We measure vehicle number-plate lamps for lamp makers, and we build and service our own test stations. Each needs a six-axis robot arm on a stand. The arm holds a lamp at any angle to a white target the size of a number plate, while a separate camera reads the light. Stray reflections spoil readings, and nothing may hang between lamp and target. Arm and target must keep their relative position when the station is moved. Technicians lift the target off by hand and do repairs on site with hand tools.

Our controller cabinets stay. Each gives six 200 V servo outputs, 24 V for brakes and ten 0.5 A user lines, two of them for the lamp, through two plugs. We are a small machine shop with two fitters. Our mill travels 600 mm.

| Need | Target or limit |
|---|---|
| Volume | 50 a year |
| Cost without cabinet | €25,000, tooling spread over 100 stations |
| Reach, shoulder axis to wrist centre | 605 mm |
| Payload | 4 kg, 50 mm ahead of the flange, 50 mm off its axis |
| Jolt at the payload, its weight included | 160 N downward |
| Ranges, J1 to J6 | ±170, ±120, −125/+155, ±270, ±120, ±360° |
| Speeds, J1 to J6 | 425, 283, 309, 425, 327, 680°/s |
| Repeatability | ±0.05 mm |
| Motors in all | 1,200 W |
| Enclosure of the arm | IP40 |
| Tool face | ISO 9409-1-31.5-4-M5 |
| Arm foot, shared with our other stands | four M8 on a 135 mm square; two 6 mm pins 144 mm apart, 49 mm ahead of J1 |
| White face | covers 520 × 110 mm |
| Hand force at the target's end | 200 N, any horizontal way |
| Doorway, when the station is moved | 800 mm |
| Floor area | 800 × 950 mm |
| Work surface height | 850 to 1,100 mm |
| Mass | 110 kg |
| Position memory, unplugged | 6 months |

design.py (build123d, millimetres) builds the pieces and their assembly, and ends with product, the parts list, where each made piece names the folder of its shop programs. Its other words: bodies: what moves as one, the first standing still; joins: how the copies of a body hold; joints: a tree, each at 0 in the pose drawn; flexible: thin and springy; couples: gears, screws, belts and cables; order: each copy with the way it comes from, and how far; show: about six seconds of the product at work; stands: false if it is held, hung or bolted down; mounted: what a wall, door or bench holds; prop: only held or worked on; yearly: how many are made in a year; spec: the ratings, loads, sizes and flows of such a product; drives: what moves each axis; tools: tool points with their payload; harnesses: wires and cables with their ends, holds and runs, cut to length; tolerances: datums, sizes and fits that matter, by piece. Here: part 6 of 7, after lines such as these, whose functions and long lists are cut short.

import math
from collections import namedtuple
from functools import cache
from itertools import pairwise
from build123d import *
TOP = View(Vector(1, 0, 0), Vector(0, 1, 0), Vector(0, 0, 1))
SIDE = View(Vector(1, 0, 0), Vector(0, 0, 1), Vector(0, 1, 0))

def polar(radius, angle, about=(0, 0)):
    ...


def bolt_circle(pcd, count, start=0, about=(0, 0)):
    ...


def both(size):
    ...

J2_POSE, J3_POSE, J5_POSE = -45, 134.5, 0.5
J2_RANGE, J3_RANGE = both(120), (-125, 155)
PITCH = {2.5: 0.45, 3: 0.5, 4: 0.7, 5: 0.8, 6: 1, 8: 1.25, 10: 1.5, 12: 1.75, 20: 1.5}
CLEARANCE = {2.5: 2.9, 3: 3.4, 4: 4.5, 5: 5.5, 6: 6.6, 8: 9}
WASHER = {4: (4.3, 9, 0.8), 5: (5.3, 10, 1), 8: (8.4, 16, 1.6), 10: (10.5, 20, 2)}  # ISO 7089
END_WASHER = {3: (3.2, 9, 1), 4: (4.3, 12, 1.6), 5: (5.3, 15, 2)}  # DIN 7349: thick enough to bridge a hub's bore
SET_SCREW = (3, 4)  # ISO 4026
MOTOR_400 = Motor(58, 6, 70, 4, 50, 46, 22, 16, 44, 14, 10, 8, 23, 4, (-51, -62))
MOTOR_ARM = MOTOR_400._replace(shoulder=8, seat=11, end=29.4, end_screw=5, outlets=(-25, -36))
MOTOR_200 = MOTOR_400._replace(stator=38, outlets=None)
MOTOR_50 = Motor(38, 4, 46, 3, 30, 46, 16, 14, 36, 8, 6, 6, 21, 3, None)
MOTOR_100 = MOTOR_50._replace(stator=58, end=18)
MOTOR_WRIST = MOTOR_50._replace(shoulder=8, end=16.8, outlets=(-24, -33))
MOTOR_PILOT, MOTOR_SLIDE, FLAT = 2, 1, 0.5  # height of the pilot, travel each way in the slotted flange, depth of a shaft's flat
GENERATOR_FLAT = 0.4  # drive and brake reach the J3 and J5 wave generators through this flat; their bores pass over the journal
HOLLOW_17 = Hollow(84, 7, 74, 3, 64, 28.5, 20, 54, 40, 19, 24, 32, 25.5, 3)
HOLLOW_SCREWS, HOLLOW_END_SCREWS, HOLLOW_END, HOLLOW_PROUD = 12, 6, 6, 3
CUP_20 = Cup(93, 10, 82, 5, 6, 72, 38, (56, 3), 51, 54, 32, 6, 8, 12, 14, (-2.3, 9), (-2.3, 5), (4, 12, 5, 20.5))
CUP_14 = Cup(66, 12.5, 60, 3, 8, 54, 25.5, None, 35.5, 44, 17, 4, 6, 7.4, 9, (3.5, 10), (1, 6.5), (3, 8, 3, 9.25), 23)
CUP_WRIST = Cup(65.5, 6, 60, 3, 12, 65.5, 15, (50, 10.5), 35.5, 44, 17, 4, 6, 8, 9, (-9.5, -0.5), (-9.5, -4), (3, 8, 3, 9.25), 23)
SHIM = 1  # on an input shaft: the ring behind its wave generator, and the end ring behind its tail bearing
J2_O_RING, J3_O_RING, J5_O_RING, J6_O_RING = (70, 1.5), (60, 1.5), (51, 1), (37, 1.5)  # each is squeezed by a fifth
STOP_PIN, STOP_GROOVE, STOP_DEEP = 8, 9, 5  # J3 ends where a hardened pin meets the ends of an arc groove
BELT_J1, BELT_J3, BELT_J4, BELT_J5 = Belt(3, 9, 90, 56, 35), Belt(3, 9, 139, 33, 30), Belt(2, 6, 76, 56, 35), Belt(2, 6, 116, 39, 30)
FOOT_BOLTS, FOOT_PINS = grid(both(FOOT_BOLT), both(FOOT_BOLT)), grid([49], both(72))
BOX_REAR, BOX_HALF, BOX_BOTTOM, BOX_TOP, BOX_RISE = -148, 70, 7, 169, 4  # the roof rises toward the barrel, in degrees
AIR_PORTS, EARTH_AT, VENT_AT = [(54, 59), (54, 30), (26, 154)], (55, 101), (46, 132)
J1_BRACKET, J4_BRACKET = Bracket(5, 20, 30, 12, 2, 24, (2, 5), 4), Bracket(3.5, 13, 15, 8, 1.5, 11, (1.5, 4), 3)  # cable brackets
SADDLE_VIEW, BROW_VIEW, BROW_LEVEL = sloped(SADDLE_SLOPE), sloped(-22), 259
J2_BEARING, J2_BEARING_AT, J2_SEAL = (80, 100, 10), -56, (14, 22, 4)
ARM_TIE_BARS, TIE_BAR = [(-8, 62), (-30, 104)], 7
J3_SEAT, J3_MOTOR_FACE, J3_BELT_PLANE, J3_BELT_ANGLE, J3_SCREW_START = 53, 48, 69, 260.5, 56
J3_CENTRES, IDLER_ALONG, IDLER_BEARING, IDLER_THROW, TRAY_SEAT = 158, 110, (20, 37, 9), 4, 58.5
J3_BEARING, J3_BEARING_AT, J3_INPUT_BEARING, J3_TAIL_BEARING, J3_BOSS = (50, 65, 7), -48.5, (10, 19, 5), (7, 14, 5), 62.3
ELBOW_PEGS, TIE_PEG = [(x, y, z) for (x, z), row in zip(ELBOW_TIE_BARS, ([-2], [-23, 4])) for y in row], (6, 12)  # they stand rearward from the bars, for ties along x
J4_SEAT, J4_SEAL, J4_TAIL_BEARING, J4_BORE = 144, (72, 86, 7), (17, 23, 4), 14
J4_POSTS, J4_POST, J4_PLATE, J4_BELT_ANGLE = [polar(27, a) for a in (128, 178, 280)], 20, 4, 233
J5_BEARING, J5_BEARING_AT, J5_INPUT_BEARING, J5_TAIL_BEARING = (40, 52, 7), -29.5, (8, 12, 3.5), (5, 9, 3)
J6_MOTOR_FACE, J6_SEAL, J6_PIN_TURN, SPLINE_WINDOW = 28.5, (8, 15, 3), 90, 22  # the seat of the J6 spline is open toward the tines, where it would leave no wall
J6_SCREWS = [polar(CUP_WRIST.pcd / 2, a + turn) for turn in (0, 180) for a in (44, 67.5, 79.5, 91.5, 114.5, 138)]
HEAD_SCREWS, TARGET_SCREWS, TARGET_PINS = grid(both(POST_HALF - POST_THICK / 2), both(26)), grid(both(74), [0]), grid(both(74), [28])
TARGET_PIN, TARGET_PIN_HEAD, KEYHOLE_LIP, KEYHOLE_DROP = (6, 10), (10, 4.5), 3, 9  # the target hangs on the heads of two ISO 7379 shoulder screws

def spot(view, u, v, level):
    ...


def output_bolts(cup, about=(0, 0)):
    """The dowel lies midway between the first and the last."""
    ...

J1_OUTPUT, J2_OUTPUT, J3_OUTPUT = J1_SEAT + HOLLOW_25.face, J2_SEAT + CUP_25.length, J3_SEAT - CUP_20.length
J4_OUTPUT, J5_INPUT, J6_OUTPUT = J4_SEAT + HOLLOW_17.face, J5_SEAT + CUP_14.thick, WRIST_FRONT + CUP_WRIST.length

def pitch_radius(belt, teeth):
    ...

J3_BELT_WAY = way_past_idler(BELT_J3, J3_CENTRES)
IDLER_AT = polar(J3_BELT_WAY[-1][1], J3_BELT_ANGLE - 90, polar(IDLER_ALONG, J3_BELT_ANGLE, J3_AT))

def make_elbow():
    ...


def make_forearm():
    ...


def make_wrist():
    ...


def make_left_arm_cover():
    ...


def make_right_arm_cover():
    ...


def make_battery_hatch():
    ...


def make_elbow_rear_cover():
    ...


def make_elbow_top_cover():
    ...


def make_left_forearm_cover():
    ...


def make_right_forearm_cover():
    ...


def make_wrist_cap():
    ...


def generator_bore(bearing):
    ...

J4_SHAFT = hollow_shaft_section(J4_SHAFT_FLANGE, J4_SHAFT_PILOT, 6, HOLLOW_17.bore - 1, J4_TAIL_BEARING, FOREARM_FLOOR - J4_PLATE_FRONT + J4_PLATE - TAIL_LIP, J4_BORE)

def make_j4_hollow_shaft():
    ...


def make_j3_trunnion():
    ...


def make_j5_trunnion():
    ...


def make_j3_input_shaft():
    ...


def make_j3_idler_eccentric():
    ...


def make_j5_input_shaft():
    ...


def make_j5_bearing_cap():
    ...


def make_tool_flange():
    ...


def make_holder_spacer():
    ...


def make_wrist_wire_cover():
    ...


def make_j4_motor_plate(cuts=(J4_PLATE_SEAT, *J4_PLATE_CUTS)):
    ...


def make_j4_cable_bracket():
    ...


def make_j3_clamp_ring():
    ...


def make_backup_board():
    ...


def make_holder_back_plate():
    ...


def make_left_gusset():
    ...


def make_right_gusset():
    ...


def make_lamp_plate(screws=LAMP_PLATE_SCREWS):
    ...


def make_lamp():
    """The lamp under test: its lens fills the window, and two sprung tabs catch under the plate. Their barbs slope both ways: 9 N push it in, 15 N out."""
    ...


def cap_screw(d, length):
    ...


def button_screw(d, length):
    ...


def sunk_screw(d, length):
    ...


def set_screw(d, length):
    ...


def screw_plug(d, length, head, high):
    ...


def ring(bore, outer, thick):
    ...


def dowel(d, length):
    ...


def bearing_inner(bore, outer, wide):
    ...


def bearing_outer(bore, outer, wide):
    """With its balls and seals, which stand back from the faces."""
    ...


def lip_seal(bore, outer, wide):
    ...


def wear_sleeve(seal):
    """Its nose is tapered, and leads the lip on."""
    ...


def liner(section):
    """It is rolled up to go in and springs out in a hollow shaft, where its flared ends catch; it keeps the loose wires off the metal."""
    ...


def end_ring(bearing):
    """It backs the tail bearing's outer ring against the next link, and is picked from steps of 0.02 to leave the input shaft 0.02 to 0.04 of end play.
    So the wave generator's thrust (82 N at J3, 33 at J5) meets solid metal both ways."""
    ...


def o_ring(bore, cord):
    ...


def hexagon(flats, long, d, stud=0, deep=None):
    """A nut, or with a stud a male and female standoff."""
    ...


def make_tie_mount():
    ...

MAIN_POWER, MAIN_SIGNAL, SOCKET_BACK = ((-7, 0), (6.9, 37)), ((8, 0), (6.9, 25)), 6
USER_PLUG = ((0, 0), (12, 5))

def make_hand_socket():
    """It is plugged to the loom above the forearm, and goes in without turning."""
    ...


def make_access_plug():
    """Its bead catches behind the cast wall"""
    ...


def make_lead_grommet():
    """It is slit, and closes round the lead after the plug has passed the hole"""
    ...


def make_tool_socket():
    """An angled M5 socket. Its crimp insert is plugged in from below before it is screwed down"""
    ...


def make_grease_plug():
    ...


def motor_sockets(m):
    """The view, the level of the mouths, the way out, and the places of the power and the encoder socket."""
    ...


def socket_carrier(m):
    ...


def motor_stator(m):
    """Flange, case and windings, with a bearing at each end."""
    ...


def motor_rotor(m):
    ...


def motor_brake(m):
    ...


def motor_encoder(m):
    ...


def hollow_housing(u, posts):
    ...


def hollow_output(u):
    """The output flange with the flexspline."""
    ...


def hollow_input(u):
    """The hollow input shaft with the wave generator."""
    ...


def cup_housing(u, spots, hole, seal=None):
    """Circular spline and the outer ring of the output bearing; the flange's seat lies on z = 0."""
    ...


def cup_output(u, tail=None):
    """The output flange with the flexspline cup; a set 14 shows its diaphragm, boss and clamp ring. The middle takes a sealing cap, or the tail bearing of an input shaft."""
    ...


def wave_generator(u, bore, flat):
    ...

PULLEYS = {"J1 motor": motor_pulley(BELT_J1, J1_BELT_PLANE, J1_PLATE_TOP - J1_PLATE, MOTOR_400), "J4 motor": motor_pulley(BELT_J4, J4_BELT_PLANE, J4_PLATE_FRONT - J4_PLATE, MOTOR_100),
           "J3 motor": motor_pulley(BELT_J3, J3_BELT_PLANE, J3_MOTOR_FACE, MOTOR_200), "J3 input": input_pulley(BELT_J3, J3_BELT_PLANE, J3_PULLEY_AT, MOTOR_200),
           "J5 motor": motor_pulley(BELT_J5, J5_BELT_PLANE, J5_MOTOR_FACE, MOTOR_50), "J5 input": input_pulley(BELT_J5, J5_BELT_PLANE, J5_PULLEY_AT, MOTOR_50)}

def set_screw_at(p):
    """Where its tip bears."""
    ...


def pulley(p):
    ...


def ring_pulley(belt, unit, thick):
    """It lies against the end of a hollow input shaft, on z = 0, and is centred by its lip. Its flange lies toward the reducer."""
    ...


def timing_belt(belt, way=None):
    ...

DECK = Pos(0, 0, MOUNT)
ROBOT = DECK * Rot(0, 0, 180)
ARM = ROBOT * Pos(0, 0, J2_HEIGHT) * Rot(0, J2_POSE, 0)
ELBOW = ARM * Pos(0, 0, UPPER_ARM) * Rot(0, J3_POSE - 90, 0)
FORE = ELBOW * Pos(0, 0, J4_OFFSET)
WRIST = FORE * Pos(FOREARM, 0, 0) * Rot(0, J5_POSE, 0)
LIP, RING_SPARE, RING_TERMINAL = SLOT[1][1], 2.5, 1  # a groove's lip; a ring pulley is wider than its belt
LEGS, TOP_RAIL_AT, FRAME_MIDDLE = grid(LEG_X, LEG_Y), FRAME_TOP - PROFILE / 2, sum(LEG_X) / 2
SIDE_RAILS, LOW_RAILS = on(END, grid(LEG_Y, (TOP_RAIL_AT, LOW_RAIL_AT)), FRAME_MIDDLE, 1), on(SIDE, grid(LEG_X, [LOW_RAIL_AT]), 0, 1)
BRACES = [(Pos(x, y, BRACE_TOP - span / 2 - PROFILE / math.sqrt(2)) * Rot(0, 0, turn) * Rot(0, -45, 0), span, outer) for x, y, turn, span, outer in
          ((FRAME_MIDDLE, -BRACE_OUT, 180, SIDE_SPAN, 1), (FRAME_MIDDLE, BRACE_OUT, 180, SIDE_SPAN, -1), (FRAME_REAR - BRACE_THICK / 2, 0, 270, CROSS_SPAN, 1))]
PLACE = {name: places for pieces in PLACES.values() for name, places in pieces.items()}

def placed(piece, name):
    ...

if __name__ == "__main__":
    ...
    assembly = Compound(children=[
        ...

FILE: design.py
        *placed(bearing_inner(*J2_BEARING), "J2 bearing inner ring"),  # J2 bearing inner ring
        *placed(motor_stator(MOTOR_200), "J3 motor stator"),  # J3 motor stator
        *placed(motor_brake(MOTOR_200), "J3 motor brake"),  # J3 motor brake
        *placed(motor_encoder(MOTOR_200), "J3 motor encoder"),  # J3 motor encoder
        *placed(motor_rotor(MOTOR_200), "J3 motor rotor"),  # J3 motor rotor
        *placed(cap_screw(4, 12), "J3 motor screw"),  # J3 motor screw
        *placed(pulley(PULLEYS["J3 motor"]), "J3 motor pulley"),  # J3 motor pulley
        *placed(set_screw(*SET_SCREW), "J3 motor set screw"),  # J3 motor set screw
        *placed(timing_belt(BELT_J3, J3_BELT_WAY), "J3 belt"),  # J3 belt
        *placed(ring(*END_WASHER[4]), "J3 shaft end washer"),  # J3 shaft end washer
        *placed(button_screw(4, 8), "J3 shaft end screw"),  # J3 shaft end screw
        *placed(make_j3_idler_eccentric(), "J3 idler eccentric"),  # J3 idler eccentric
        *placed(bearing_outer(*IDLER_BEARING), "J3 idler outer ring"),  # J3 idler outer ring
        *placed(bearing_inner(*IDLER_BEARING), "J3 idler inner ring"),  # J3 idler inner ring
        *placed(cap_screw(5, 20), "J3 idler screw"),  # J3 idler screw
        *placed(cup_housing(CUP_20, bolt_circle(CUP_20.pcd, CUP_20.count), CUP_20.screw, J3_O_RING), "J3 reducer housing"),  # J3 reducer housing

        *placed(cup_output(CUP_20, J3_TAIL_BEARING), "J3 flexspline"),  # J3 flexspline
        *placed(dowel(*CUP_20.pin[:2]), "J3 output pin"),  # J3 output pin
        *placed(wave_generator(CUP_20, generator_bore(J3_INPUT_BEARING), GENERATOR_FLAT), "J3 wave generator"),  # J3 wave generator
        *placed(o_ring(*J3_O_RING), "J3 O-ring"),  # J3 O-ring
        *placed(ring(*WASHER[5]), "J3 flange washer"),  # J3 flange washer
        *placed(cap_screw(5, 16), "J3 flange screw"),  # J3 flange screw
        *placed(bearing_outer(*J3_INPUT_BEARING), "J3 input bearing outer ring"),  # J3 input bearing outer ring
        *placed(bearing_inner(*J3_INPUT_BEARING), "J3 input bearing inner ring"),  # J3 input bearing inner ring
        *placed(bearing_outer(*J3_TAIL_BEARING), "J3 tail bearing outer ring"),  # J3 tail bearing outer ring
        *placed(bearing_inner(*J3_TAIL_BEARING), "J3 tail bearing inner ring"),  # J3 tail bearing inner ring
        *placed(end_ring(J3_TAIL_BEARING), "J3 end ring"),  # J3 end ring
        *placed(bearing_outer(*J3_BEARING), "J3 bearing outer ring"),  # J3 bearing outer ring
        *placed(bearing_inner(*J3_BEARING), "J3 bearing inner ring"),  # J3 bearing inner ring
        *placed(cap_screw(5, 16), "Arm cheek screw"),  # Arm cheek screw
        *placed(dowel(4, 10), "Arm cheek pin"),  # Arm cheek pin
        *placed(make_left_arm_cover(), "Left arm cover"),  # Left arm cover
        *placed(make_right_arm_cover(), "Right arm cover"),  # Right arm cover
        *placed(make_battery_hatch(), "Battery hatch"),  # Battery hatch
        *placed(button_screw(3, 8), "Left arm cover screw"),  # Left arm cover screw
        *placed(button_screw(3, 8), "Right arm cover screw"),  # Right arm cover screw
        *placed(button_screw(3, 8), "Battery hatch screw"),  # Battery hatch screw
        *placed(make_backup_board(), "Backup board"),  # Backup board
        *placed(button_screw(3, 8), "Board screw"),  # Board screw
        *placed(make_tie_mount(), "Arm tie mount"),  # Arm tie mount
        *placed(button_screw(3, 5), "Arm tie mount screw"),  # Arm tie mount screw
        *placed(make_j3_input_shaft(), "J3 input shaft"),  # J3 input shaft
        *placed(ring(10.1, 14, SHIM), "J3 shim ring"),  # J3 shim ring
        *placed(pulley(PULLEYS["J3 input"]), "J3 input pulley"),  # J3 input pulley
        *placed(set_screw(*SET_SCREW), "J3 input set screw"),  # J3 input set screw
        *placed(ring(*END_WASHER[4]), "J3 input end washer"),  # J3 input end washer
        *placed(button_screw(4, 8), "J3 input end screw"),  # J3 input end screw
        *placed(make_elbow(), "Elbow"),  # Elbow
        *placed(make_j3_trunnion(), "J3 trunnion"),  # J3 trunnion
        *placed(sunk_screw(3, 8), "J3 trunnion screw"),  # J3 trunnion screw
        *placed(dowel(STOP_PIN, 16), "J3 stop pin"),  # J3 stop pin
        *placed(make_j3_clamp_ring(), "J3 clamp ring"),  # J3 clamp ring
        *placed(button_screw(6, 14), "J3 output screw"),  # J3 output screw
        *placed(make_elbow_rear_cover(), "Elbow rear cover"),  # Elbow rear cover
        *placed(make_elbow_top_cover(), "Elbow top cover"),  # Elbow top cover
        *placed(button_screw(3, 8), "Elbow rear cover screw"),  # Elbow rear cover screw
        *placed(button_screw(3, 8), "Elbow top cover screw"),  # Elbow top cover screw
        *placed(hollow_housing(HOLLOW_17, J4_POSTS), "J4 reducer housing"),  # J4 reducer housing
        *placed(hollow_output(HOLLOW_17), "J4 flexspline"),  # J4 flexspline
        *placed(hollow_input(HOLLOW_17), "J4 wave generator"),  # J4 wave generator
        *placed(ring_pulley(BELT_J4, HOLLOW_17, BELT_J4.width + RING_SPARE), "J4 input pulley"),  # J4 input pulley
        *placed(cap_screw(3, 12), "J4 pulley screw"),  # J4 pulley screw
        *placed(cap_screw(3, 12), "J4 flange screw"),  # J4 flange screw
        *placed(lip_seal(*J4_SEAL), "J4 seal"),  # J4 seal
        *placed(hexagon(5.5, J4_POST, 3, 7, 10), "J4 standoff"),  # J4 standoff
        *placed(make_j4_motor_plate(), "J4 motor plate"),  # J4 motor plate
        *placed(cap_screw(3, 10), "J4 plate screw"),  # J4 plate screw
        *placed(bearing_outer(*J4_TAIL_BEARING), "J4 tail bearing outer ring"),  # J4 tail bearing outer ring
        *placed(bearing_inner(*J4_TAIL_BEARING), "J4 tail bearing inner ring"),  # J4 tail bearing inner ring
        *placed(motor_stator(MOTOR_100), "J4 motor stator"),  # J4 motor stator
        *placed(motor_brake(MOTOR_100), "J4 motor brake"),  # J4 motor brake
        *placed(motor_encoder(MOTOR_100), "J4 motor encoder"),  # J4 motor encoder
        *placed(motor_rotor(MOTOR_100), "J4 motor rotor"),  # J4 motor rotor
        *placed(cap_screw(3, 8), "J4 motor screw"),  # J4 motor screw
        *placed(pulley(PULLEYS["J4 motor"]), "J4 motor pulley"),  # J4 motor pulley
        *placed(set_screw(*SET_SCREW), "J4 motor set screw"),  # J4 motor set screw
        *placed(timing_belt(BELT_J4), "J4 belt"),  # J4 belt
        *placed(ring(*END_WASHER[3]), "J4 shaft end washer"),  # J4 shaft end washer
        *placed(button_screw(3, 8), "J4 shaft end screw"),  # J4 shaft end screw
        *placed(make_forearm(), "Forearm"),  # Forearm
        *placed(make_j4_hollow_shaft(), "J4 hollow shaft"),  # J4 hollow shaft
        *placed(liner(J4_SHAFT), "J4 liner"),  # J4 liner
        *placed(wear_sleeve(J4_SEAL), "J4 wear sleeve"),  # J4 wear sleeve
        *placed(make_j4_cable_bracket(), "J4 cable bracket"),  # J4 cable bracket
        *placed(cap_screw(3, 16), "J4 output screw"),  # J4 output screw
        *placed(make_access_plug(), "Access plug"),  # Access plug
        *placed(motor_stator(MOTOR_50), "J5 motor stator"),  # J5 motor stator
        *placed(motor_brake(MOTOR_50), "J5 motor brake"),  # J5 motor brake
        *placed(motor_encoder(MOTOR_50), "J5 motor encoder"),  # J5 motor encoder
        *placed(motor_rotor(MOTOR_50), "J5 motor rotor"),  # J5 motor rotor
        *placed(cap_screw(3, 10), "J5 motor screw"),  # J5 motor screw
        *placed(pulley(PULLEYS["J5 motor"]), "J5 motor pulley"),  # J5 motor pulley
        *placed(set_screw(*SET_SCREW), "J5 motor set screw"),  # J5 motor set screw
        *placed(timing_belt(BELT_J5), "J5 belt"),  # J5 belt
        *placed(ring(*END_WASHER[3]), "J5 shaft end washer"),  # J5 shaft end washer
        *placed(button_screw(3, 8), "J5 shaft end screw"),  # J5 shaft end screw
        *placed(cup_housing(CUP_14, bolt_circle(CUP_14.pcd, CUP_14.count), CLEARANCE[3], J5_O_RING), "J5 reducer housing"),  # J5 reducer housing
        *placed(cup_output(CUP_14, J5_TAIL_BEARING), "J5 flexspline"),  # J5 flexspline
        *placed(dowel(*CUP_14.pin[:2]), "J5 output pin"),  # J5 output pin
        *placed(wave_generator(CUP_14, generator_bore(J5_INPUT_BEARING), GENERATOR_FLAT), "J5 wave generator"),  # J5 wave generator
        *placed(o_ring(*J5_O_RING), "J5 O-ring"),  # J5 O-ring
        *placed(make_j5_bearing_cap(), "J5 bearing cap"),  # J5 bearing cap
        *placed(cap_screw(3, 20), "J5 flange screw"),  # J5 flange screw
        *placed(bearing_outer(*J5_INPUT_BEARING), "J5 input bearing outer ring"),  # J5 input bearing outer ring
        *placed(bearing_inner(*J5_INPUT_BEARING), "J5 input bearing inner ring"),  # J5 input bearing inner ring
        *placed(bearing_outer(*J5_TAIL_BEARING), "J5 tail bearing outer ring"),  # J5 tail bearing outer ring
        *placed(bearing_inner(*J5_TAIL_BEARING), "J5 tail bearing inner ring"),  # J5 tail bearing inner ring
        *placed(end_ring(J5_TAIL_BEARING), "J5 end ring"),  # J5 end ring
        *placed(bearing_outer(*J5_BEARING), "J5 bearing outer ring"),  # J5 bearing outer ring
        *placed(bearing_inner(*J5_BEARING), "J5 bearing inner ring"),  # J5 bearing inner ring
        *placed(make_left_forearm_cover(), "Left forearm cover"),  # Left forearm cover
        *placed(make_right_forearm_cover(), "Right forearm cover"),  # Right forearm cover
        *placed(button_screw(3, 8), "Left forearm cover screw"),  # Left forearm cover screw
        *placed(button_screw(3, 8), "Right forearm cover screw"),  # Right forearm cover screw
        *placed(make_tie_mount(), "Forearm tie mount"),  # Forearm tie mount
        *placed(button_screw(3, 5), "Forearm tie mount screw"),  # Forearm tie mount screw
        *placed(make_hand_socket(), "Hand socket"),  # Hand socket
        *placed(button_screw(3, 8), "Hand socket screw"),  # Hand socket screw
        *placed(screw_plug(5, 4, 8, 2.5), "Hand air plug"),  # Hand air plug
        *placed(make_j5_input_shaft(), "J5 input shaft"),  # J5 input shaft
        *placed(ring(8.1, 10, SHIM), "J5 shim ring"),  # J5 shim ring
        *placed(pulley(PULLEYS["J5 input"]), "J5 input pulley"),  # J5 input pulley
        *placed(set_screw(*SET_SCREW), "J5 input set screw"),  # J5 input set screw
        *placed(ring(*END_WASHER[3]), "J5 input end washer"),  # J5 input end washer
        *placed(button_screw(3, 8), "J5 input end screw"),  # J5 input end screw
        *placed(make_wrist(), "Wrist"),  # Wrist
        *placed(make_j5_trunnion(), "J5 trunnion"),  # J5 trunnion
        *placed(cap_screw(3, 16), "J5 trunnion screw"),  # J5 trunnion screw
        *placed(make_tie_mount(), "Wrist tie mount"),  # Wrist tie mount
        *placed(button_screw(3, 5), "Wrist tie mount screw"),  # Wrist tie mount screw
        *placed(make_tool_socket(), "Tool socket"),  # Tool socket
        *placed(button_screw(3, 8), "Tool socket screw"),  # Tool socket screw
        *placed(make_tie_mount(), "Tool tie mount"),  # Tool tie mount
        *placed(button_screw(3, 6), "Tool tie mount screw"),  # Tool tie mount screw
        *placed(cap_screw(4, 12), "J5 output screw"),  # J5 output screw
        *placed(motor_stator(MOTOR_WRIST), "J6 motor stator"),  # J6 motor stator
        *placed(motor_brake(MOTOR_WRIST), "J6 motor brake"),  # J6 motor brake
        *placed(motor_encoder(MOTOR_WRIST), "J6 motor encoder"),  # J6 motor encoder
        *placed(motor_rotor(MOTOR_WRIST), "J6 motor rotor"),  # J6 motor rotor
        *placed(cap_screw(3, 10), "J6 motor screw"),  # J6 motor screw
        *placed(lip_seal(*J6_SEAL), "J6 seal"),  # J6 seal
        *placed(cup_housing(CUP_WRIST, J6_SCREWS, CLEARANCE[3]), "J6 reducer housing"),  # J6 reducer housing
        *placed(cup_output(CUP_WRIST), "J6 flexspline"),  # J6 flexspline
        *placed(dowel(*CUP_WRIST.pin[:2]), "J6 output pin"),  # J6 output pin
        *placed(wave_generator(CUP_WRIST, MOTOR_WRIST.seat, FLAT), "J6 wave generator"),  # J6 wave generator
        *placed(o_ring(*J6_O_RING), "J6 O-ring"),  # J6 O-ring
        *placed(ring(*END_WASHER[3]), "J6 shaft end washer"),  # J6 shaft end washer
        *placed(button_screw(3, 8), "J6 shaft end screw"),  # J6 shaft end screw
        *placed(cap_screw(3, 20), "J6 ring screw"),  # J6 ring screw
        *placed(cap_screw(3, 8), "J6 unit screw"),  # J6 unit screw
        *placed(make_wrist_wire_cover(), "Wrist wire cover"),  # Wrist wire cover
        *placed(cap_screw(2.5, 6), "Wrist wire cover screw"),  # Wrist wire cover screw
        *placed(make_wrist_cap(), "Wrist cap"),  # Wrist cap
        *placed(button_screw(3, 8), "Wrist cap screw"),  # Wrist cap screw
        *placed(make_tool_flange(), "Tool flange"),  # Tool flange
        *placed(cap_screw(4, 12), "Tool flange screw"),  # Tool flange screw
        *placed(make_grease_plug(), "Grease plug"),  # Grease plug
        *placed(dowel(5, 10), "Tool pin"),  # Tool pin
        *placed(make_holder_spacer(), "Holder spacer"),  # Holder spacer
        *placed(make_holder_back_plate(), "Holder back plate"),  # Holder back plate
        *placed(cap_screw(5, 50), "Holder screw"),  # Holder screw
        *placed(make_lead_grommet(), "Holder lead grommet"),  # Holder lead grommet
        *placed(make_left_gusset(), "Left gusset"),  # Left gusset
        *placed(make_right_gusset(), "Right gusset"),  # Right gusset
        *placed(sunk_screw(4, 16), "Left gusset screw"),  # Left gusset screw
        *placed(sunk_screw(4, 16), "Right gusset screw"),  # Right gusset screw
        *placed(make_lamp_plate(), "Lamp plate"),  # Lamp plate
        *placed(sunk_screw(3, 8), "Lamp plate screw"),  # Lamp plate screw
        *placed(make_lamp(), "Lamp under test"),  # Lamp under test
    ])


# ================================================================ The product
def copies(*names):
    return [f"{name}-{k + 1}" for name in names for k in range(len(PLACE[name]))]


def point(frame, *at):
    return [round(c, 3) for c in (frame * Pos(*at)).position]


def heading(frame, *way):
    return [round(c, 6) for c in ((frame * Pos(*way)).position - frame.position).normalized()]


def made(folder, material, finish):
    return {"folder": folder, "material": material, "finish": finish}


def bought(name, material, finish, grams, threads=()):
    return {"bought": name, "material": material, "finish": finish, "grams": grams, **({"threads": threads} if threads else {})}


def tapped(spots, d, start, end, male=False):
    return [{"male": male, "d": d, "pitch": PITCH[d], "from": [*s, start], "to": [*s, end]} for s in spots]


def output_threads(u):
    return tapped(output_bolts(u), u.out_screw, u.length, u.length - u.out_thick)


def input_threads(u):
    return tapped(bolt_circle(u.end_pcd, HOLLOW_END_SCREWS), 3, -u.depth - HOLLOW_END, 5 - u.depth - HOLLOW_END)


def standoff(d, long, grams, stud=7, deep=10):
    return bought(f"hexagon standoff M{d} x {long}, male and female", "steel", "zinc steel", grams, tapped([(0, 0)], d, 0, -stud, male=True) + tapped([(0, 0)], d, long, long - deep))


def pulley_name(belt, teeth, form):
    return f"timing pulley, {belt.pitch} mm pitch, {teeth} teeth, for a {belt.width} mm belt, {form}"


def set_screw_thread(x, y, z, outside):
    return [{"male": False, "d": SET_SCREW[0], "pitch": PITCH[SET_SCREW[0]], "from": [outside, y, z], "to": [x, y, z]}]


def pulley_entry(name, form, metal, grams):
    p = PULLEYS[name]
    in_teeth = abs(set_screw_at(p)[2] - p.middle) < p.belt.width / 2
    return bought(pulley_name(p.belt, p.teeth, form), *metal, grams, set_screw_thread(*set_screw_at(p), round(pitch_radius(p.belt, p.teeth)) - 2 if in_teeth else p.motor.seat))


def thick_washer(d):
    bore, outer, thick = END_WASHER[d]
    return bought(f"thick washer DIN 7349, {bore} x {outer} x {thick}", "steel", "zinc steel", round(0.0062 * (outer ** 2 - bore ** 2) * thick, 1))


def belt_entry(belt, grams):
    return {**bought(f"timing belt round-tooth {belt.pitch} mm, {belt.width} wide, endless, {belt.pitch * belt.teeth} long, {belt.teeth} teeth", "rubber", "black rubber", grams), "flexible": True}


BLACK, ANODISED = "#2c2c2f paint", "#2c2c2f anodised"
CAST, PRINTED, BILLET = ("aluminium A356", BLACK), ("PA12", BLACK), ("aluminium 7075-T6", BLACK)
PROFILED, MILLED = ("aluminium 6063-T6", ANODISED), ("aluminium 6061-T6", ANODISED)
BLACK_SHEET, ANODISED_SHEET = ("aluminium 5052-H32", BLACK), ("aluminium 5052-H32", ANODISED)
TURNED, SHAFT_STEEL = ("aluminium 7075-T6", "aluminium"), ("alloy steel 42CrMo4", "blackened steel")
SHEET_STEEL, PLATE_STEEL, HARD_STRIP = ("steel DC01", "zinc steel"), ("mild steel S235", "zinc steel"), ("spring steel", "blackened steel")
WHITE_SHEET, DIFFUSER, CIRCUIT = ("aluminium 5052-H32", "white paint"), ("acrylic", "#ffffff plastic"), ("FR4", "green")
STEEL, GEAR, LIGHT = ("bearing steel", "bright steel"), ("alloy steel", "grey steel"), ("aluminium", "aluminium")
RUBBER, NYLON = ("rubber NBR", "black rubber"), ("PA6", "#2c2c2f plastic")
SERVO = "with 24 V spring brake and absolute encoder"
MOTOR_400_NAME, MOTOR_200_NAME = f"AC servo motor 200 V 400 W, 0.95 N m, up to 6000 rpm, {SERVO}", f"AC servo motor 200 V 200 W, 0.48 N m, up to 6000 rpm, {SERVO}"
MOTOR_50_NAME, MOTOR_WRIST_NAME = f"AC servo motor 200 V 50 W, 0.16 N m, up to 6000 rpm, {SERVO}", f"AC servo motor 200 V 50 W, 0.16 N m, up to 6000 rpm, long seat, {SERVO}"
MOTOR_ARM_NAME, MOTOR_100_NAME = f"AC servo motor 200 V 400 W, 0.95 N m, up to 6000 rpm, long seat, {SERVO}", f"AC servo motor 200 V 100 W, 0.32 N m, up to 6000 rpm, {SERVO}"
J1_GEAR = "strain wave reducer, hollow high-torque unit 25 with crossed roller bearing, 50 to 1, 51 N m, bore 29"
J2_GEAR = "strain wave reducer, high-torque cup unit 25 with crossed roller bearing and Oldham hub, 120 to 1, 87 N m"
J3_GEAR = "strain wave reducer, cup unit 20 with crossed roller bearing, 100 to 1, 40 N m"
J4_GEAR = "strain wave reducer, hollow unit 17 with crossed roller bearing, 50 to 1, 16 N m, bore 19"
J5_GEAR = "strain wave reducer, cup set 14 housed in a crossed roller bearing, 80 to 1, 7.8 N m"
J6_GEAR = "strain wave reducer, cup set 14 housed in a crossed roller bearing, 50 to 1, 5.4 N m"

# name: from and to which link, frame, axis in it, range, reducer's ratio, rated and peak torque, speed
# Each torque is the lesser of the reducer's rating and the motor's through belt and gear at 70 to 75%; each top speed is 5,670 rpm at the motor.
# The ranges are the arm's own. The controller ends them, and keeps the arm and the holder out of post and target; a lug meets the J1 stop screw at 172 degrees.
# Encoders are zeroed by hand against the mechanical ends of J1 and J3, by gauge pins at J2 and J5, by the gauge key at J4, and at J6 by a gauge plate from the flange's pin hole to the wrist's flat top.
Joint = namedtuple("Joint", "on moves frame axis range ratio rated peak speed")
X, Y, Z = (1, 0, 0), (0, 1, 0), (0, 0, 1)
AXES = {
    "J1": Joint("station", "shoulder", ROBOT * Pos(0, 0, J1_OUTPUT), Z, both(170), 50, 51, 127, 425),
    "J2": Joint("shoulder", "upper arm", ARM, Y, [end - J2_POSE for end in J2_RANGE], -120, 85, 217, 283),
    "J3": Joint("upper arm", "elbow", ELBOW, Y, [end - J3_POSE for end in J3_RANGE], 100, 39, 82, 309),
    "J4": Joint("elbow", "forearm", FORE * Pos(J4_OUTPUT, 0, 0), X, both(270), 50, 9, 26, 425),
    "J5": Joint("forearm", "wrist", WRIST, Y, (-120 - J5_POSE, 120 - J5_POSE), 80, 7.8, 23, 327),
    "J6": Joint("wrist", "flange", WRIST * Pos(J6_OUTPUT, 0, 0), X, both(360), 50, 5.4, 16, 680),
}
BELTED = ("J1", "J3", "J4", "J5")
JOINTS, COUPLES = [], []
for name, j in AXES.items():
    carrier = j.moves if name == "J2" else j.on  # the J2 motor rides in the link that it turns
    JOINTS.append({"name": name, "type": "hinge", "on": j.on, "moves": j.moves, "at": point(j.frame, 0, 0, 0), "axis": heading(j.frame, *j.axis), "range": list(j.range)})
    for body, piece in [(f"{name} rotor", f"{name} motor rotor")] + [(f"{name} input", f"{name} wave generator")] * (name in BELTED):
        JOINTS.append({"name": body, "type": "hinge", "on": carrier, "moves": body, "at": point(PLACE[piece][0], 0, 0, 0), "axis": heading(j.frame, *j.axis)})
    COUPLES.append({"follows": f"{name} input" if name in BELTED else f"{name} rotor", "drive": name, "ratio": -j.ratio, "between": copies(f"{name} wave generator", f"{name} flexspline"), "unit": True})
    if name in BELTED:
        COUPLES.append({"follows": f"{name} rotor", "drive": f"{name} input", "between": copies(f"{name} motor pulley", f"{name} input pulley"), "belt": f"{name} belt-1"})
JOINTS.append({"name": "J3 idler", "type": "hinge", "on": "upper arm", "moves": "J3 idler", "at": point(ARM, *spot(SIDE, *IDLER_AT, J3_BELT_PLANE)), "axis": heading(ARM, *Y)})
COUPLES.append({"follows": "J3 idler", "drive": "J3 input", "between": copies("J3 idler outer ring", "J3 input pulley"), "belt": "J3 belt-1",
                "crossed": True})

# bearing: the shaft on which its inner ring is pressed
BEARINGS = {"J1 tail bearing": "J1 hollow shaft", "J2 bearing": "J2 trunnion", "J3 bearing": "J3 trunnion", "J3 input bearing": "J3 input shaft", "J3 tail bearing": "J3 input shaft", "J3 idler": "J3 idler eccentric",
            "J4 tail bearing": "J4 hollow shaft", "J5 bearing": "J5 trunnion", "J5 input bearing": "J5 input shaft", "J5 tail bearing": "J5 input shaft"}
PRESSED = [*((f"{name} inner ring", shaft) for name, shaft in BEARINGS.items()), *((f"{name} output pin", f"{name} flexspline") for name in ("J2", "J3", "J5", "J6")),
           ("J1 seal", "Base"), ("J2 seal", "Upper arm"), ("J4 seal", "Elbow"), ("J6 seal", "Wrist"), ("J1 wear sleeve", "Shoulder"), ("J4 wear sleeve", "Forearm"),
           ("J3 wave generator", "J3 input shaft"), ("J5 wave generator", "J5 input shaft"),
           ("J2 sealing cap", "J2 flexspline"), ("Holder lead grommet", "Holder back plate"),
           ("Locating pin", "Common plate"), ("Diamond pin", "Common plate"), ("Shoulder cheek pin", "Shoulder"), ("Arm cheek pin", "Upper arm"), ("Tool pin", "Holder spacer"),
           ("J3 stop pin", "Elbow")]
JOINS = [*([copy, f"{seat}-1", "press"] for name, seat in PRESSED for copy in copies(name)),
         *([cap, rail_copy, "press"] for cap, rail_copy in zip(copies("End cap"), 2 * copies("Cross rail"))),
         ["Target-1", "Target carrier-1", "glue"],  # an elastic tape, which takes up the acrylic's 0.2 mm of growth; its thickness is left out
         ["Large blank-1", "Connector panel-1", "glue"], ["Small blank-1", "Connector panel-1", "glue"], ["Access plug-1", "Forearm-1", "snap"], ["Lamp under test-1", "Lamp plate-1", "snap"],
         *([f"{name} liner-1", f"{name} hollow shaft-1", "snap"] for name in ("J1", "J4"))]


# ---- Order of assembly
def put(names, frame=DECK, way=Z, travel=40):
    """A step for pieces (all their copies), single copies or groups, which come from that way in the frame."""
    names = [names] if isinstance(names, str) else names
    return {"put": [c for n in names for c in (copies(n) if n in PLACE else [n])], "from": heading(frame, *way), "travel": travel}


def put_by(names, frame, *moves):
    return {"put": put(names)["put"], "path": [[round(c * math.hypot(*move), 3) for c in heading(frame, *move)] for move in moves]}


def drive_in(name, first=0, count=None, travel=30, way=Z):
    """A step for fasteners, which come along their own axis."""
    return put(copies(name)[first:][:count], PLACE[name][first], way, travel)


def group(name, *steps):
    return {"group": name, "steps": list(steps)}


def motor(joint):
    return [f"{joint} motor {part}" for part in ("stator", "rotor", "brake", "encoder")]


def reducer(joint):
    return [f"{joint} {part}" for part in ("reducer housing", "flexspline", "wave generator")]


def races(name):
    return [f"{name} outer ring", f"{name} inner ring"]


def end_screw(name):
    return [drive_in(f"{name} end washer"), drive_in(f"{name} end screw")]


def motor_with_pulley(joint):
    return group(f"{joint} motor", put(motor(joint)), drive_in(f"{joint} motor pulley"), *end_screw(f"{joint} shaft"), drive_in(f"{joint} motor set screw"))


def input_shaft(joint, frame):
    """Both bearings are pressed on by their inner rings, on the bench."""
    return group(f"{joint} input", put(f"{joint} input shaft"), put(f"{joint} wave generator", frame, Y), put(f"{joint} shim ring", frame, Y),
                 put(races(f"{joint} tail bearing"), frame, RIGHT), put(races(f"{joint} input bearing"), frame, Y))


def belt_on(joint):
    return {"put": copies(f"{joint} belt"), "in_place": "threaded"}  # the belts are endless, and are hung over their pulleys


def covered(name, frame, way):
    return [put(name, frame, way), drive_in(f"{name} screw")]


def rail_group(name, screws, k):
    return group(f"{name} {k + 1}", put(f"{name}-{k + 1}"), drive_in(screws, 8 * k, 4), drive_in(screws, 8 * k + 4, 4))


BACK, RIGHT, DOWN = (-1, 0, 0), (0, -1, 0), (0, 0, -1)
ORDER = [
    # base, J1 and shoulder
    put("Base"), drive_in("J1 stop screw"),
    group("J1 gear", put(reducer("J1")), put("J1 input pulley", ROBOT, DOWN), drive_in("J1 pulley screw"), drive_in("J1 standoff")),
    put("@J1 gear", ROBOT, Z, 100), drive_in("J1 flange screw"), put("J1 seal"),
    group("shoulder", put("Shoulder"), drive_in("J1 wear sleeve"), drive_in("J2 buffer"), drive_in("J2 buffer screw")), put("@shoulder"),
    put("J1 hollow shaft", ROBOT, Z, 330), put("J1 liner", ROBOT, Z, 330), put("Shoulder cable bracket", ROBOT, Z, 240), drive_in("J1 output screw"),
    put(races("J1 tail bearing"), ROBOT, DOWN, 120), belt_on("J1"), put("J1 motor plate", ROBOT, DOWN, 120), drive_in("J1 plate screw"),
    motor_with_pulley("J1"), put("@J1 motor", ROBOT, DOWN, 140), put_by("Panel cable bracket", ROBOT, (0, 0, -3), (-90, 0, 0)), drive_in("J1 motor screw"),
    drive_in("Bracket standoff"), put("Base cable bracket", ROBOT, DOWN, 120), drive_in("Bracket screw"),
    # upper arm with J2 and J3, on the bench
    motor_with_pulley("J3"),
    input_shaft("J3", ARM), group("J3 gear", put(reducer("J3")[:2]), drive_in("J3 output pin"), put("@J3 input", ARM, Y, 60), put("J3 O-ring", ARM, Y)),
    group("J2 gear", put(reducer("J2")[:2]), drive_in("J2 output pin")),  # an anvil in the empty cup backs the output flange
    group("upper arm", put("Upper arm"), put("J2 seal", ARM, Y), put(motor("J2"), ARM, RIGHT, 130), drive_in("J2 motor screw"),
          put("J2 wave generator", ARM, Y), *end_screw("J2 shaft"), put("J2 O-ring", ARM, Y), put("@J2 gear", ARM, Y),
          drive_in("J2 flange screw"), put("J2 stop dog", ARM, Y), drive_in("J2 dog screw", travel=60), put("J2 sealing cap", ARM, Y),
          put("J2 trunnion", ARM, RIGHT), drive_in("J2 trunnion screw"), put(races("J2 bearing"), ARM, RIGHT),
          put("@J3 gear", ARM, RIGHT, 60), drive_in("J3 flange washer"), drive_in("J3 flange screw"), put("J3 input pulley", ARM, Y), *end_screw("J3 input"), drive_in("J3 input set screw", travel=15),
          put("@J3 motor", ARM, RIGHT, 140), drive_in("J3 motor screw"), belt_on("J3"), put("J3 idler eccentric", ARM, Y), put(races("J3 idler"), ARM, Y), drive_in("J3 idler screw")),
    put_by("@upper arm", ROBOT, (0, -27, 0), (0, 0, 180)), drive_in("J2 clamp ring"), drive_in("J2 output screw"),
    drive_in("Shoulder cheek pin"), put("Shoulder cheek", ROBOT, RIGHT, 60), drive_in("Shoulder cheek screw"), drive_in("Shoulder tie mount"), drive_in("Shoulder tie mount screw"),
    # elbow, J4 and forearm, on the bench; the J4 plate and motor screws are driven through the rear opening
    group("J4 gear", put(reducer("J4")), put("J4 input pulley", FORE, BACK), drive_in("J4 pulley screw"), drive_in("J4 standoff")), group("forearm", put("Forearm"), drive_in("J4 wear sleeve")),
    group("elbow", put("Elbow"), drive_in("J3 stop pin"), put("@J4 gear", FORE, X, 90), drive_in("J4 flange screw"), put("J4 seal", FORE, X), put("@forearm", FORE, X), put("J4 hollow shaft", FORE, X, 270),
          put("J4 liner", FORE, X, 270), put("J4 cable bracket", FORE, X, 270), drive_in("J4 output screw"), put("Access plug", FORE, X, 120),
          put_by(races("J4 tail bearing"), FORE, (-10, 0, 0), (0, -5, 60)), belt_on("J4"),
          put_by("J4 motor plate", FORE, (-5, 0, 0), (0, 11, 2), (0, 0, 100)), drive_in("J4 plate screw", travel=150)),
    put("J3 end ring", ARM, RIGHT), put("@elbow", ARM, RIGHT, 120), drive_in("J3 clamp ring", travel=70), drive_in("J3 output screw", travel=80), put("J3 trunnion", ARM, RIGHT), drive_in("J3 trunnion screw"), put(races("J3 bearing"), ARM, RIGHT),
    drive_in("Arm cheek pin"), put("Arm cheek", ARM, RIGHT), drive_in("Arm cheek screw"), drive_in("Arm tie mount"), drive_in("Arm tie mount screw"),
    motor_with_pulley("J4"), put_by("@J4 motor", FORE, (-22, 0, 0), (0, 2.5, 9), (-150, 0, 0)), drive_in("J4 motor screw", travel=150),
    # J5, wrist and J6
    motor_with_pulley("J5"), put("@J5 motor", FORE, RIGHT, 120), drive_in("J5 motor screw"),
    group("J6 gear", put(reducer("J6")[:2]), drive_in("J6 output pin"), put("Tool flange", WRIST, X), drive_in("Tool flange screw"), drive_in("Grease plug")),
    group("wrist", put("Wrist"), put("J6 seal", WRIST, X), put(motor("J6"), WRIST, BACK, 90), drive_in("J6 motor screw", travel=75), *covered("Wrist cap", WRIST, BACK), *covered("Wrist wire cover", WRIST, X),
          put("J6 wave generator", WRIST, X), *end_screw("J6 shaft"), put("J6 O-ring", WRIST, X), put("@J6 gear", WRIST, X), drive_in("J6 ring screw"), drive_in("J6 unit screw"),
          drive_in("Tool tie mount"), drive_in("Tool tie mount screw")),
    group("J5 gear", put(reducer("J5")[:2]), drive_in("J5 output pin")), put("@wrist", WRIST, X, 100), put("@J5 gear", FORE, Y), drive_in("J5 output screw"),
    input_shaft("J5", FORE), put(["J5 end ring", "J5 O-ring"], FORE, Y), put("@J5 input", FORE, Y), put("J5 bearing cap", FORE, Y), drive_in("J5 flange screw"),
    put("J5 input pulley", FORE, Y), *end_screw("J5 input"), drive_in("J5 input set screw", travel=12), belt_on("J5"),
    group("J5 support", put("J5 trunnion"), put(races("J5 bearing"), FORE, Y)), put("@J5 support", FORE, RIGHT), drive_in("J5 trunnion screw"), drive_in("Forearm tie mount"), drive_in("Forearm tie mount screw"),
    drive_in("Wrist tie mount"), drive_in("Wrist tie mount screw"),
    # the last loom is laid here, and J6 is plugged in through the open trunnion; sockets, board and panel are plugged to their looms as they go in
    drive_in("Shoulder earth screw"), drive_in("Hand socket"), drive_in("Hand socket screw"), drive_in("Hand air plug"), drive_in("Tool socket"), drive_in("Tool socket screw"), drive_in("Backup board"), drive_in("Board screw"),
    group("panel", put("Connector panel"), put(["Main socket", "User socket", "Data port cap", "Large blank", "Small blank"], ROBOT, BACK), drive_in("Main socket screw"), drive_in("Socket screw"),
          drive_in("Air port plug"), drive_in("Option plug"), drive_in("Earth screw"), drive_in("Earth nut"), drive_in("Fuse board standoff"), drive_in("Fuse board"), drive_in("Fuse board screw")),
    put("@panel", ROBOT, BACK), drive_in("Panel screw"),
    # covers; the saddle cover slides in under the barrel from the front
    put_by("Saddle cover", ROBOT, (0, 0, 6), tuple(SADDLE_VIEW.u * 170)), drive_in("Saddle cover screw", 0, 1, 12), drive_in("Saddle cover screw", 1, 1, 12),
    *covered("Bottom cover", ROBOT, DOWN), *covered("Shoulder cap", ROBOT, Y), *covered("Shoulder cover", ROBOT, RIGHT),
    *covered("Left arm cover", ARM, Y), *covered("Right arm cover", ARM, RIGHT), *covered("Battery hatch", ARM, BACK), *covered("Elbow rear cover", ELBOW, BACK), *covered("Elbow top cover", ELBOW, Z),
    *covered("Left forearm cover", FORE, Y), *covered("Right forearm cover", FORE, RIGHT),
    # frame: each profile gets its screws first, and their heads slide into the grooves of its neighbours
    *(rail_group("Side rail", "Side rail screw", k) for k in range(len(SIDE_RAILS))), *(rail_group("Low cross rail", "Low rail screw", k) for k in range(len(LOW_RAILS))),
    *(group(f"Leg {k + 1}", put(f"Leg-{k + 1}"), drive_in("Leg screw", 4 * k, 4)) for k in range(len(LEGS))),

    group("frame", put("Common plate"), drive_in("Plate screw"), drive_in("Locating pin"), drive_in("Diamond pin"), put("Cross rail", DECK, Y, 480),
          put("@Side rail 1", DECK, RIGHT, 100), put("@Side rail 3", DECK, Y, 100), *(put(f"@Leg {k + 1}", DECK, (0, y, 0), 100) for k, (x, y) in enumerate(LEGS)),
          put("Slot nut", DECK, DOWN, 830), *(put(name, DECK, DOWN, 190) for name in ("@Side rail 2", "@Side rail 4", "@Low cross rail 1", "@Low cross rail 2")),
          put("Near brace", DECK, RIGHT, 60), put("Far brace", DECK, Y, 60), put("Rear brace", DECK, X, 60), *(drive_in("Brace screw", k, 1, 70) for k in range(2 * len(BRACES))),
          put("Floor bracket nut", DECK, DOWN, 70), put("Foot plate", DECK, DOWN, 20), drive_in("Foot plate screw"), put("Foot lock nut", DECK, DOWN, 20), put("Levelling foot", DECK, DOWN, 60), drive_in("End cap", 0, 2), drive_in("End cap", 2, 2)),
    put("@frame", DECK, DOWN, 30),
    *(put_by(copy, ROBOT, (0, 0, 34), (0, y, 0)) for copy, (x, y) in zip(copies("Foot washer", "Foot screw"), 2 * FOOT_BOLTS)),
    # once the frame is level, the floor is drilled through the brackets
    *(step for k in range(len(LEGS)) for step in (drive_in("Floor bracket", k, 1, way=BACK), drive_in("Floor bracket washer", 2 * k, 2), drive_in("Floor bracket screw", 2 * k, 2))),
    drive_in("Floor anchor", travel=100), drive_in("Anchor washer"), drive_in("Anchor nut"),
    # holder, post and target
    group("spacer", put("Holder spacer"), put("Tool pin", WRIST, BACK)),
    put("@spacer", WRIST, X), put("Holder back plate", WRIST, X), drive_in("Holder screw", travel=70), *covered("Left gusset", WRIST, Y), *covered("Right gusset", WRIST, RIGHT),
    drive_in("Lamp plate"), drive_in("Lamp plate screw"), drive_in("Lamp under test", way=DOWN), drive_in("Holder lead grommet"),
    group("post", put("Post foot"), put(["Near post side", "Far post side"]), drive_in("Post side screw"), put("Post web", DECK, BACK), drive_in("Web screw", 0, 2), drive_in("Web screw", 2, 2),
          put("Post head", DECK, BACK), drive_in("Head screw"), drive_in("Target pin")),
    put("@post", DECK, Z, 20), drive_in("Post foot screw"),
    group("target", put("Target carrier"), put("Handle", DECK, X), drive_in("Handle screw"), put("Target", DECK, BACK)),
    put_by("@target", DECK, (0, 0, KEYHOLE_DROP), (-60, 0, 0)), *(put_by(copy, DECK, (45, 0, 0), (0, 4 * y, 0)) for copy, (y, z) in zip(copies("Target thumb screw"), TARGET_SCREWS)),
]

# Rails:  motor phases   from six servo stages, 200 V; J1 and J2 2.4 A (7.2 A peak), J3 1.4 A (4.2 A), J4 1 A (3 A), J5 and J6 0.6 A (1.8 A)
#         brakes         from six switched outputs, 24 V; J1 to J3 0.3 A each, J4 to J6 0.25 A each, with one return
#         encoders       from the controller, 5 V 0.5 A; all six answer on one screened serial pair, whose screen is earthed at the controller
#         backup         from the cell and capacitor on the backup board, 3.6 V 0.3 mA
#         user lines     ten, from the user socket straight to plug-in 1 A fuses behind the panel, 50 V 0.5 A each; eight end at the hand socket
#         lamp           from the station's 13.5 V source, limited to 2 A, on user lines 9 and 10 to the tool socket on the wrist, and by a plugged lead to the lamp's plug
# Each motor's phases come from the main socket's power module, its brake and encoder lines from the signal module; its frame is earthed from the stud.
# Each link that the looms pass is earthed through its motor's frame; the shoulder has no motor, so it has an earth screw of its own.
# Three looms, each housed and tested on its board, part at inline pairs in the base and under the elbow's top cover. The plugs on the moving side
# pass the hollow shafts one after another, and the J1 and J4 belts come off over them.
# Shared lines branch at crimped splices, so that each contact holds one wire. The earth's trunk is AWG18, and 0.08 ohm lie between the socket and J6.
# The wires lie loose across each joint, and are tied with the joint at mid-travel; elsewhere they are braided over against chafing.
# They coil round J2, J3 and J5. Along J1 and J4 each twists by itself, between two ties that stand on the axis: 170 degrees in 165 mm and 270 in 211,
# or 1,030 and 1,280 degrees a metre. The screened cable bears 1,430, and the thickest wire 2,020.
MOTORS = {"J1": (MOTOR_400, 2.4, 0.3), "J2": (MOTOR_ARM, 2.4, 0.3), "J3": (MOTOR_200, 1.4, 0.3), "J4": (MOTOR_100, 1, 0.25), "J5": (MOTOR_50, 0.6, 0.25), "J6": (MOTOR_WRIST, 0.6, 0.25)}
EARTH_TRUNK, EARTH_BRANCH, HEAVY, LIGHT_WIRE, FINE = (f"AWG{size} PTFE flex 600 V" for size in (18, 20, 22, 26, 28))
ENCODER_AMPS, BRAKE_AMPS = 0.08, 0.3


def plug(piece, kind, view, at, level, way, row):
    place = PLACE[piece][0]
    return {"on": f"{piece}-1", "by": kind, "at": point(place, *spot(view, *at, level)), "out": heading(place, *(view.w * way)), "row": heading(place, *row)}


def tie(piece, frame, at, along):
    return {"tie": f"{piece}-1", "at": point(frame, *at), "along": heading(frame, *along)}


def splice(body, frame, at, along):
    return {"by": "splice", "body": body, "at": point(frame, *at), "along": heading(frame, *along)}


def coil(frame, about, turns):
    """Points round a joint's axis, by radius, angle and level. The loom winds and unwinds there like a clock spring."""
    return [point(frame, *spot(SIDE, *polar(r, angle, about), level)) for r, angle, level in turns]


def grommet(piece, level):
    return {"by": f"{piece}-1", "at": point(PLACE[piece][0], 0, 0, level), "along": heading(PLACE[piece][0], *Z)}


def on_tongue(piece, b, off, way=Z):
    return tie(piece, PLACE[piece][0], (b.reach + off, 0, b.tie), way)


def under_peg(k):
    x, y, z = ELBOW_PEGS[k]
    return tie("Elbow", ELBOW, (x - TIE_BAR, y, z - 6.5), X)


def breakout(frame, at, along):
    return {"at": point(frame, *at), "along": heading(frame, *along)}


def inline(pairs, body, frame, way, other):
    """One loom's halves of a row of inline pairs."""
    return {name: {"by": kind, "body": body, "mates": f"{other}.{name}", "at": point(frame, *at), "out": heading(frame, *way), "row": heading(frame, *Z), "keyed": f"a marker sleeve, {name}"}
            for name, (kind, at) in pairs.items()}


def motor_plugs(*axes):
    ends = {}
    for axis in axes:
        view, level, way, places = motor_sockets(MOTORS[axis][0])
        for end, kind, (at, size) in zip(("motor", "encoder"), ("Nano-Fit 2x3", "DF11 2x3"), places):
            ends[f"{axis} {end}"] = plug(f"{axis} motor {socket_carrier(MOTORS[axis][0])}", kind, view, at, level, way, view.u)
    return ends


def to_unit(axis, end):
    """The plug of a motor or encoder, after its inline pair if it lies beyond J4."""
    return [f"{axis} {end} pair"] * (axis > "J4") + [f"{axis} {end}"]


def line(net, stops, size, amps=0.0):
    return [[net, a, b, size, amps] for a, b in pairwise(stops)]


BASE_PAIRS = {"arm phases": ("Micro-Fit 2x4", (-22, -44, 72)), "wrist phases": ("Nano-Fit 2x5", (-22, -44, 56)), "arm signals": ("DF11 2x6", (-22, -44, 40)), "user lines": ("DF11 2x5", (-22, -44, 25))}
ELBOW_PAIRS = {"J5 motor pair": ("Nano-Fit 2x3", (62, -7, 33)), "J6 motor pair": ("Nano-Fit 2x3", (62, -7, 22)), "J5 encoder pair": ("DF11 2x3", (72, -7, 33)), "J6 encoder pair": ("DF11 2x3", (72, -7, 22)),
               "hand pair": ("DF11 2x4", (80, -7, 33)), "lamp pair": ("DF11 2x2", (80, -7, 22))}
SPLICES = {"base splices": ["J1"], "arm splices": ["J2", "J3"], "elbow splices": ["J4", "J5", "J6"]}  # and the axes that branch off there
USER_LINES, LAMP_LINES = range(1, 11), {9: 1, 10: 2}
WIRES = []
for k in USER_LINES:
    last, pin, colour = (("lamp pair", "tool"), LAMP_LINES[k], "black") if k in LAMP_LINES else (("hand pair", "hand"), k, "pink")
    WIRES += line(f"USER{k}", [f"user.{k}", f"unfused.{k}"], "AWG24 grey", 0.5) + line(f"HAND{k}", [f"fused.{k}", f"user lines.{k}", *(f"{end}.{pin}" for end in last)], f"{FINE} {colour}", 0.5)
for k, (name, (m, amps, brake_amps)) in enumerate(MOTORS.items()):
    pair, first, size = ("arm phases", 3 * (k - 1), HEAVY) if amps > 1 else ("wrist phases", 3 * (k - 3), LIGHT_WIRE)
    for pin, phase, colour in ((1, "U", "red"), (2, "V", "white"), (3, "W", "black")):
        WIRES += line(f"{name}{phase}", [f"power.{3 * k + pin}", *[f"{pair}.{first + pin}"] * (k > 0), *(f"{end}.{pin}" for end in to_unit(name, "motor"))], f"{size} {colour}", amps)
    WIRES += line(f"{name}BRAKE", [f"signal.{k + 1}", *[f"arm signals.{k}"] * (k > 0), *(f"{end}.5" for end in to_unit(name, "motor"))], f"{LIGHT_WIRE} yellow", brake_amps)


def shared(source, pair, end):
    """The stretches of a line that all axes share: from, to, and how many axes lie beyond."""
    beyond = len(MOTORS)
    for before, (pack, axes) in zip(([source] * bool(source), ["base splices", pair], ["arm splices"]), SPLICES.items()):
        yield from [(*stretch, beyond) for stretch in pairwise([*before, pack])] + [(*stretch, 1) for axis in axes for stretch in pairwise([pack, *to_unit(axis, end)])]
        beyond -= len(axes)


def pin_at(end, source_pin, pair_pin, splice_number, plug_pin):
    return splice_number if end in SPLICES else pair_pin if end in BASE_PAIRS else source_pin if end in ("power", "signal") else plug_pin


def shared_wires(net, way, pins, trunk, branch, colour, amps_each=0.0):
    return [[net, f"{a}.{pin_at(a, *pins)}", f"{b}.{pin_at(b, *pins)}", f"{trunk if count > 1 else branch} {colour}", round(count * amps_each, 2)] for a, b, count in shared(*way)]


ENCODER_BUS = ("signal", "arm signals", "encoder")
WIRES += [*shared_wires("PE", ("power", "arm phases", "motor"), (24, 7, 1, 4), EARTH_TRUNK, EARTH_BRANCH, "green-yellow"),
          *line("PE", ["base splices.1", "earth.1"], f"{EARTH_TRUNK} green-yellow"), *line("PE", ["base splices.1", "arm phases.8", "shoulder earth.1"], f"{EARTH_BRANCH} green-yellow"),
          *shared_wires("BRAKE0V", ("signal", "arm signals", "motor"), (8, 6, 2, 6), HEAVY, LIGHT_WIRE, "blue", BRAKE_AMPS),
          *shared_wires("+5V", ENCODER_BUS, (12, 7, 3, 1), LIGHT_WIRE, LIGHT_WIRE, "twisted pair orange", ENCODER_AMPS),
          *shared_wires("0V", ENCODER_BUS, (13, 8, 4, 2), LIGHT_WIRE, LIGHT_WIRE, "twisted pair brown", ENCODER_AMPS), *line("0V", ["backup.1", "arm splices.4"], f"{LIGHT_WIRE} brown"),
          *shared_wires("BAT", (None, *ENCODER_BUS[1:]), (None, 11, 5, 5), FINE, FINE, "violet"), *line("BAT", ["backup.2", "arm splices.5"], f"{FINE} violet")]
DATA_CORES = [("DATA+", (14, 9, 6, 3), "green"), ("DATA-", (15, 10, 7, 4), "white"), ("SCREEN", (16, 12, 8, 6), "grey")]  # the last is the screen's drain wire
DATA_CABLES = [{"kind": "3x0.05 screened robot cable, twisted pair with drain, PTFE jacket 600 V", "d": 1.4, "from": a, "to": b,
                "cores": [[net, str(pin_at(a, *pins)), str(pin_at(b, *pins)), colour, 0.02] for net, pins, colour in DATA_CORES]} for a, b, count in shared(*ENCODER_BUS)]


def loom(name, after, ends, holds, loose, braided):
    """It takes the wires and cables that have both their ends in it."""
    return {"name": name, "after": after, "ends": ends, "holds": holds, "runs": [*loose, *({"via": run, "cover": "braid"} for run in braided)],
            "wires": [w for w in WIRES if all(stop.split(".")[0] in ends for stop in w[1:3])], "cables": [c for c in DATA_CABLES if c["from"] in ends and c["to"] in ends]}


USER_LEAD = loom("User lead", "Fuse board screw-1", {"user": plug("User socket", "DF11 2x5", TOP, USER_PLUG[0], SOCKET_BACK, 1, X), "unfused": {"board": "Fuse board-1", "ref": "J1", "keyed": "grey wires"}}, {}, [],
                 [["user", 70, point(ROBOT, -120, 29, 60), "unfused"]])
BASE_LOOM = loom(
    "Base loom", "Bracket screw-1",
    {"power": plug("Main socket", "Micro-Fit 2x12", TOP, MAIN_POWER[0], SOCKET_BACK, 1, Y), "signal": plug("Main socket", "Micro-Fit 2x8", TOP, MAIN_SIGNAL[0], SOCKET_BACK, 1, Y),
     "earth": {"on": "Earth screw-1", "by": "ring M5", "at": point(ROBOT, BOX_REAR, *EARTH_AT), "out": heading(ROBOT, *Z), "row": heading(ROBOT, *X)},
     "fused": {"board": "Fuse board-1", "ref": "J2", "keyed": "pink wires"}, "base splices": splice("station", ROBOT, (-95, -50, 112), Z), **motor_plugs("J1"), **inline(BASE_PAIRS, "station", ROBOT, BACK, "Arm loom")},
    {"panel": on_tongue("Panel cable bracket", J1_BRACKET, 4), "fan": breakout(ROBOT, (-72, -41, 46), X)}, [],
    [["power", 75, point(ROBOT, -120, -42, 90), "panel"], ["signal", 80, point(ROBOT, -120, -32, 90), "panel"], ["base splices", 50, "panel"],
     ["fused", 85, point(ROBOT, -116, -18, 96), "panel"], ["earth", 148, point(ROBOT, -132, 32, 125), point(ROBOT, -116, -25, 106), "panel"],
     ["J1 motor", 70, point(ROBOT, -116, -22, 46), "panel"], ["J1 encoder", 80, point(ROBOT, -114, -22, 37), "panel"],
     ["panel", 48, "fan"], *(["fan", long, pair] for pair, long in zip(BASE_PAIRS, (55, 45, 48, 55)))])
ELBOW_TAILS = [["lid", long, pair] for pair, long in zip(ELBOW_PAIRS, (40, 42, 50, 52, 60, 62))]
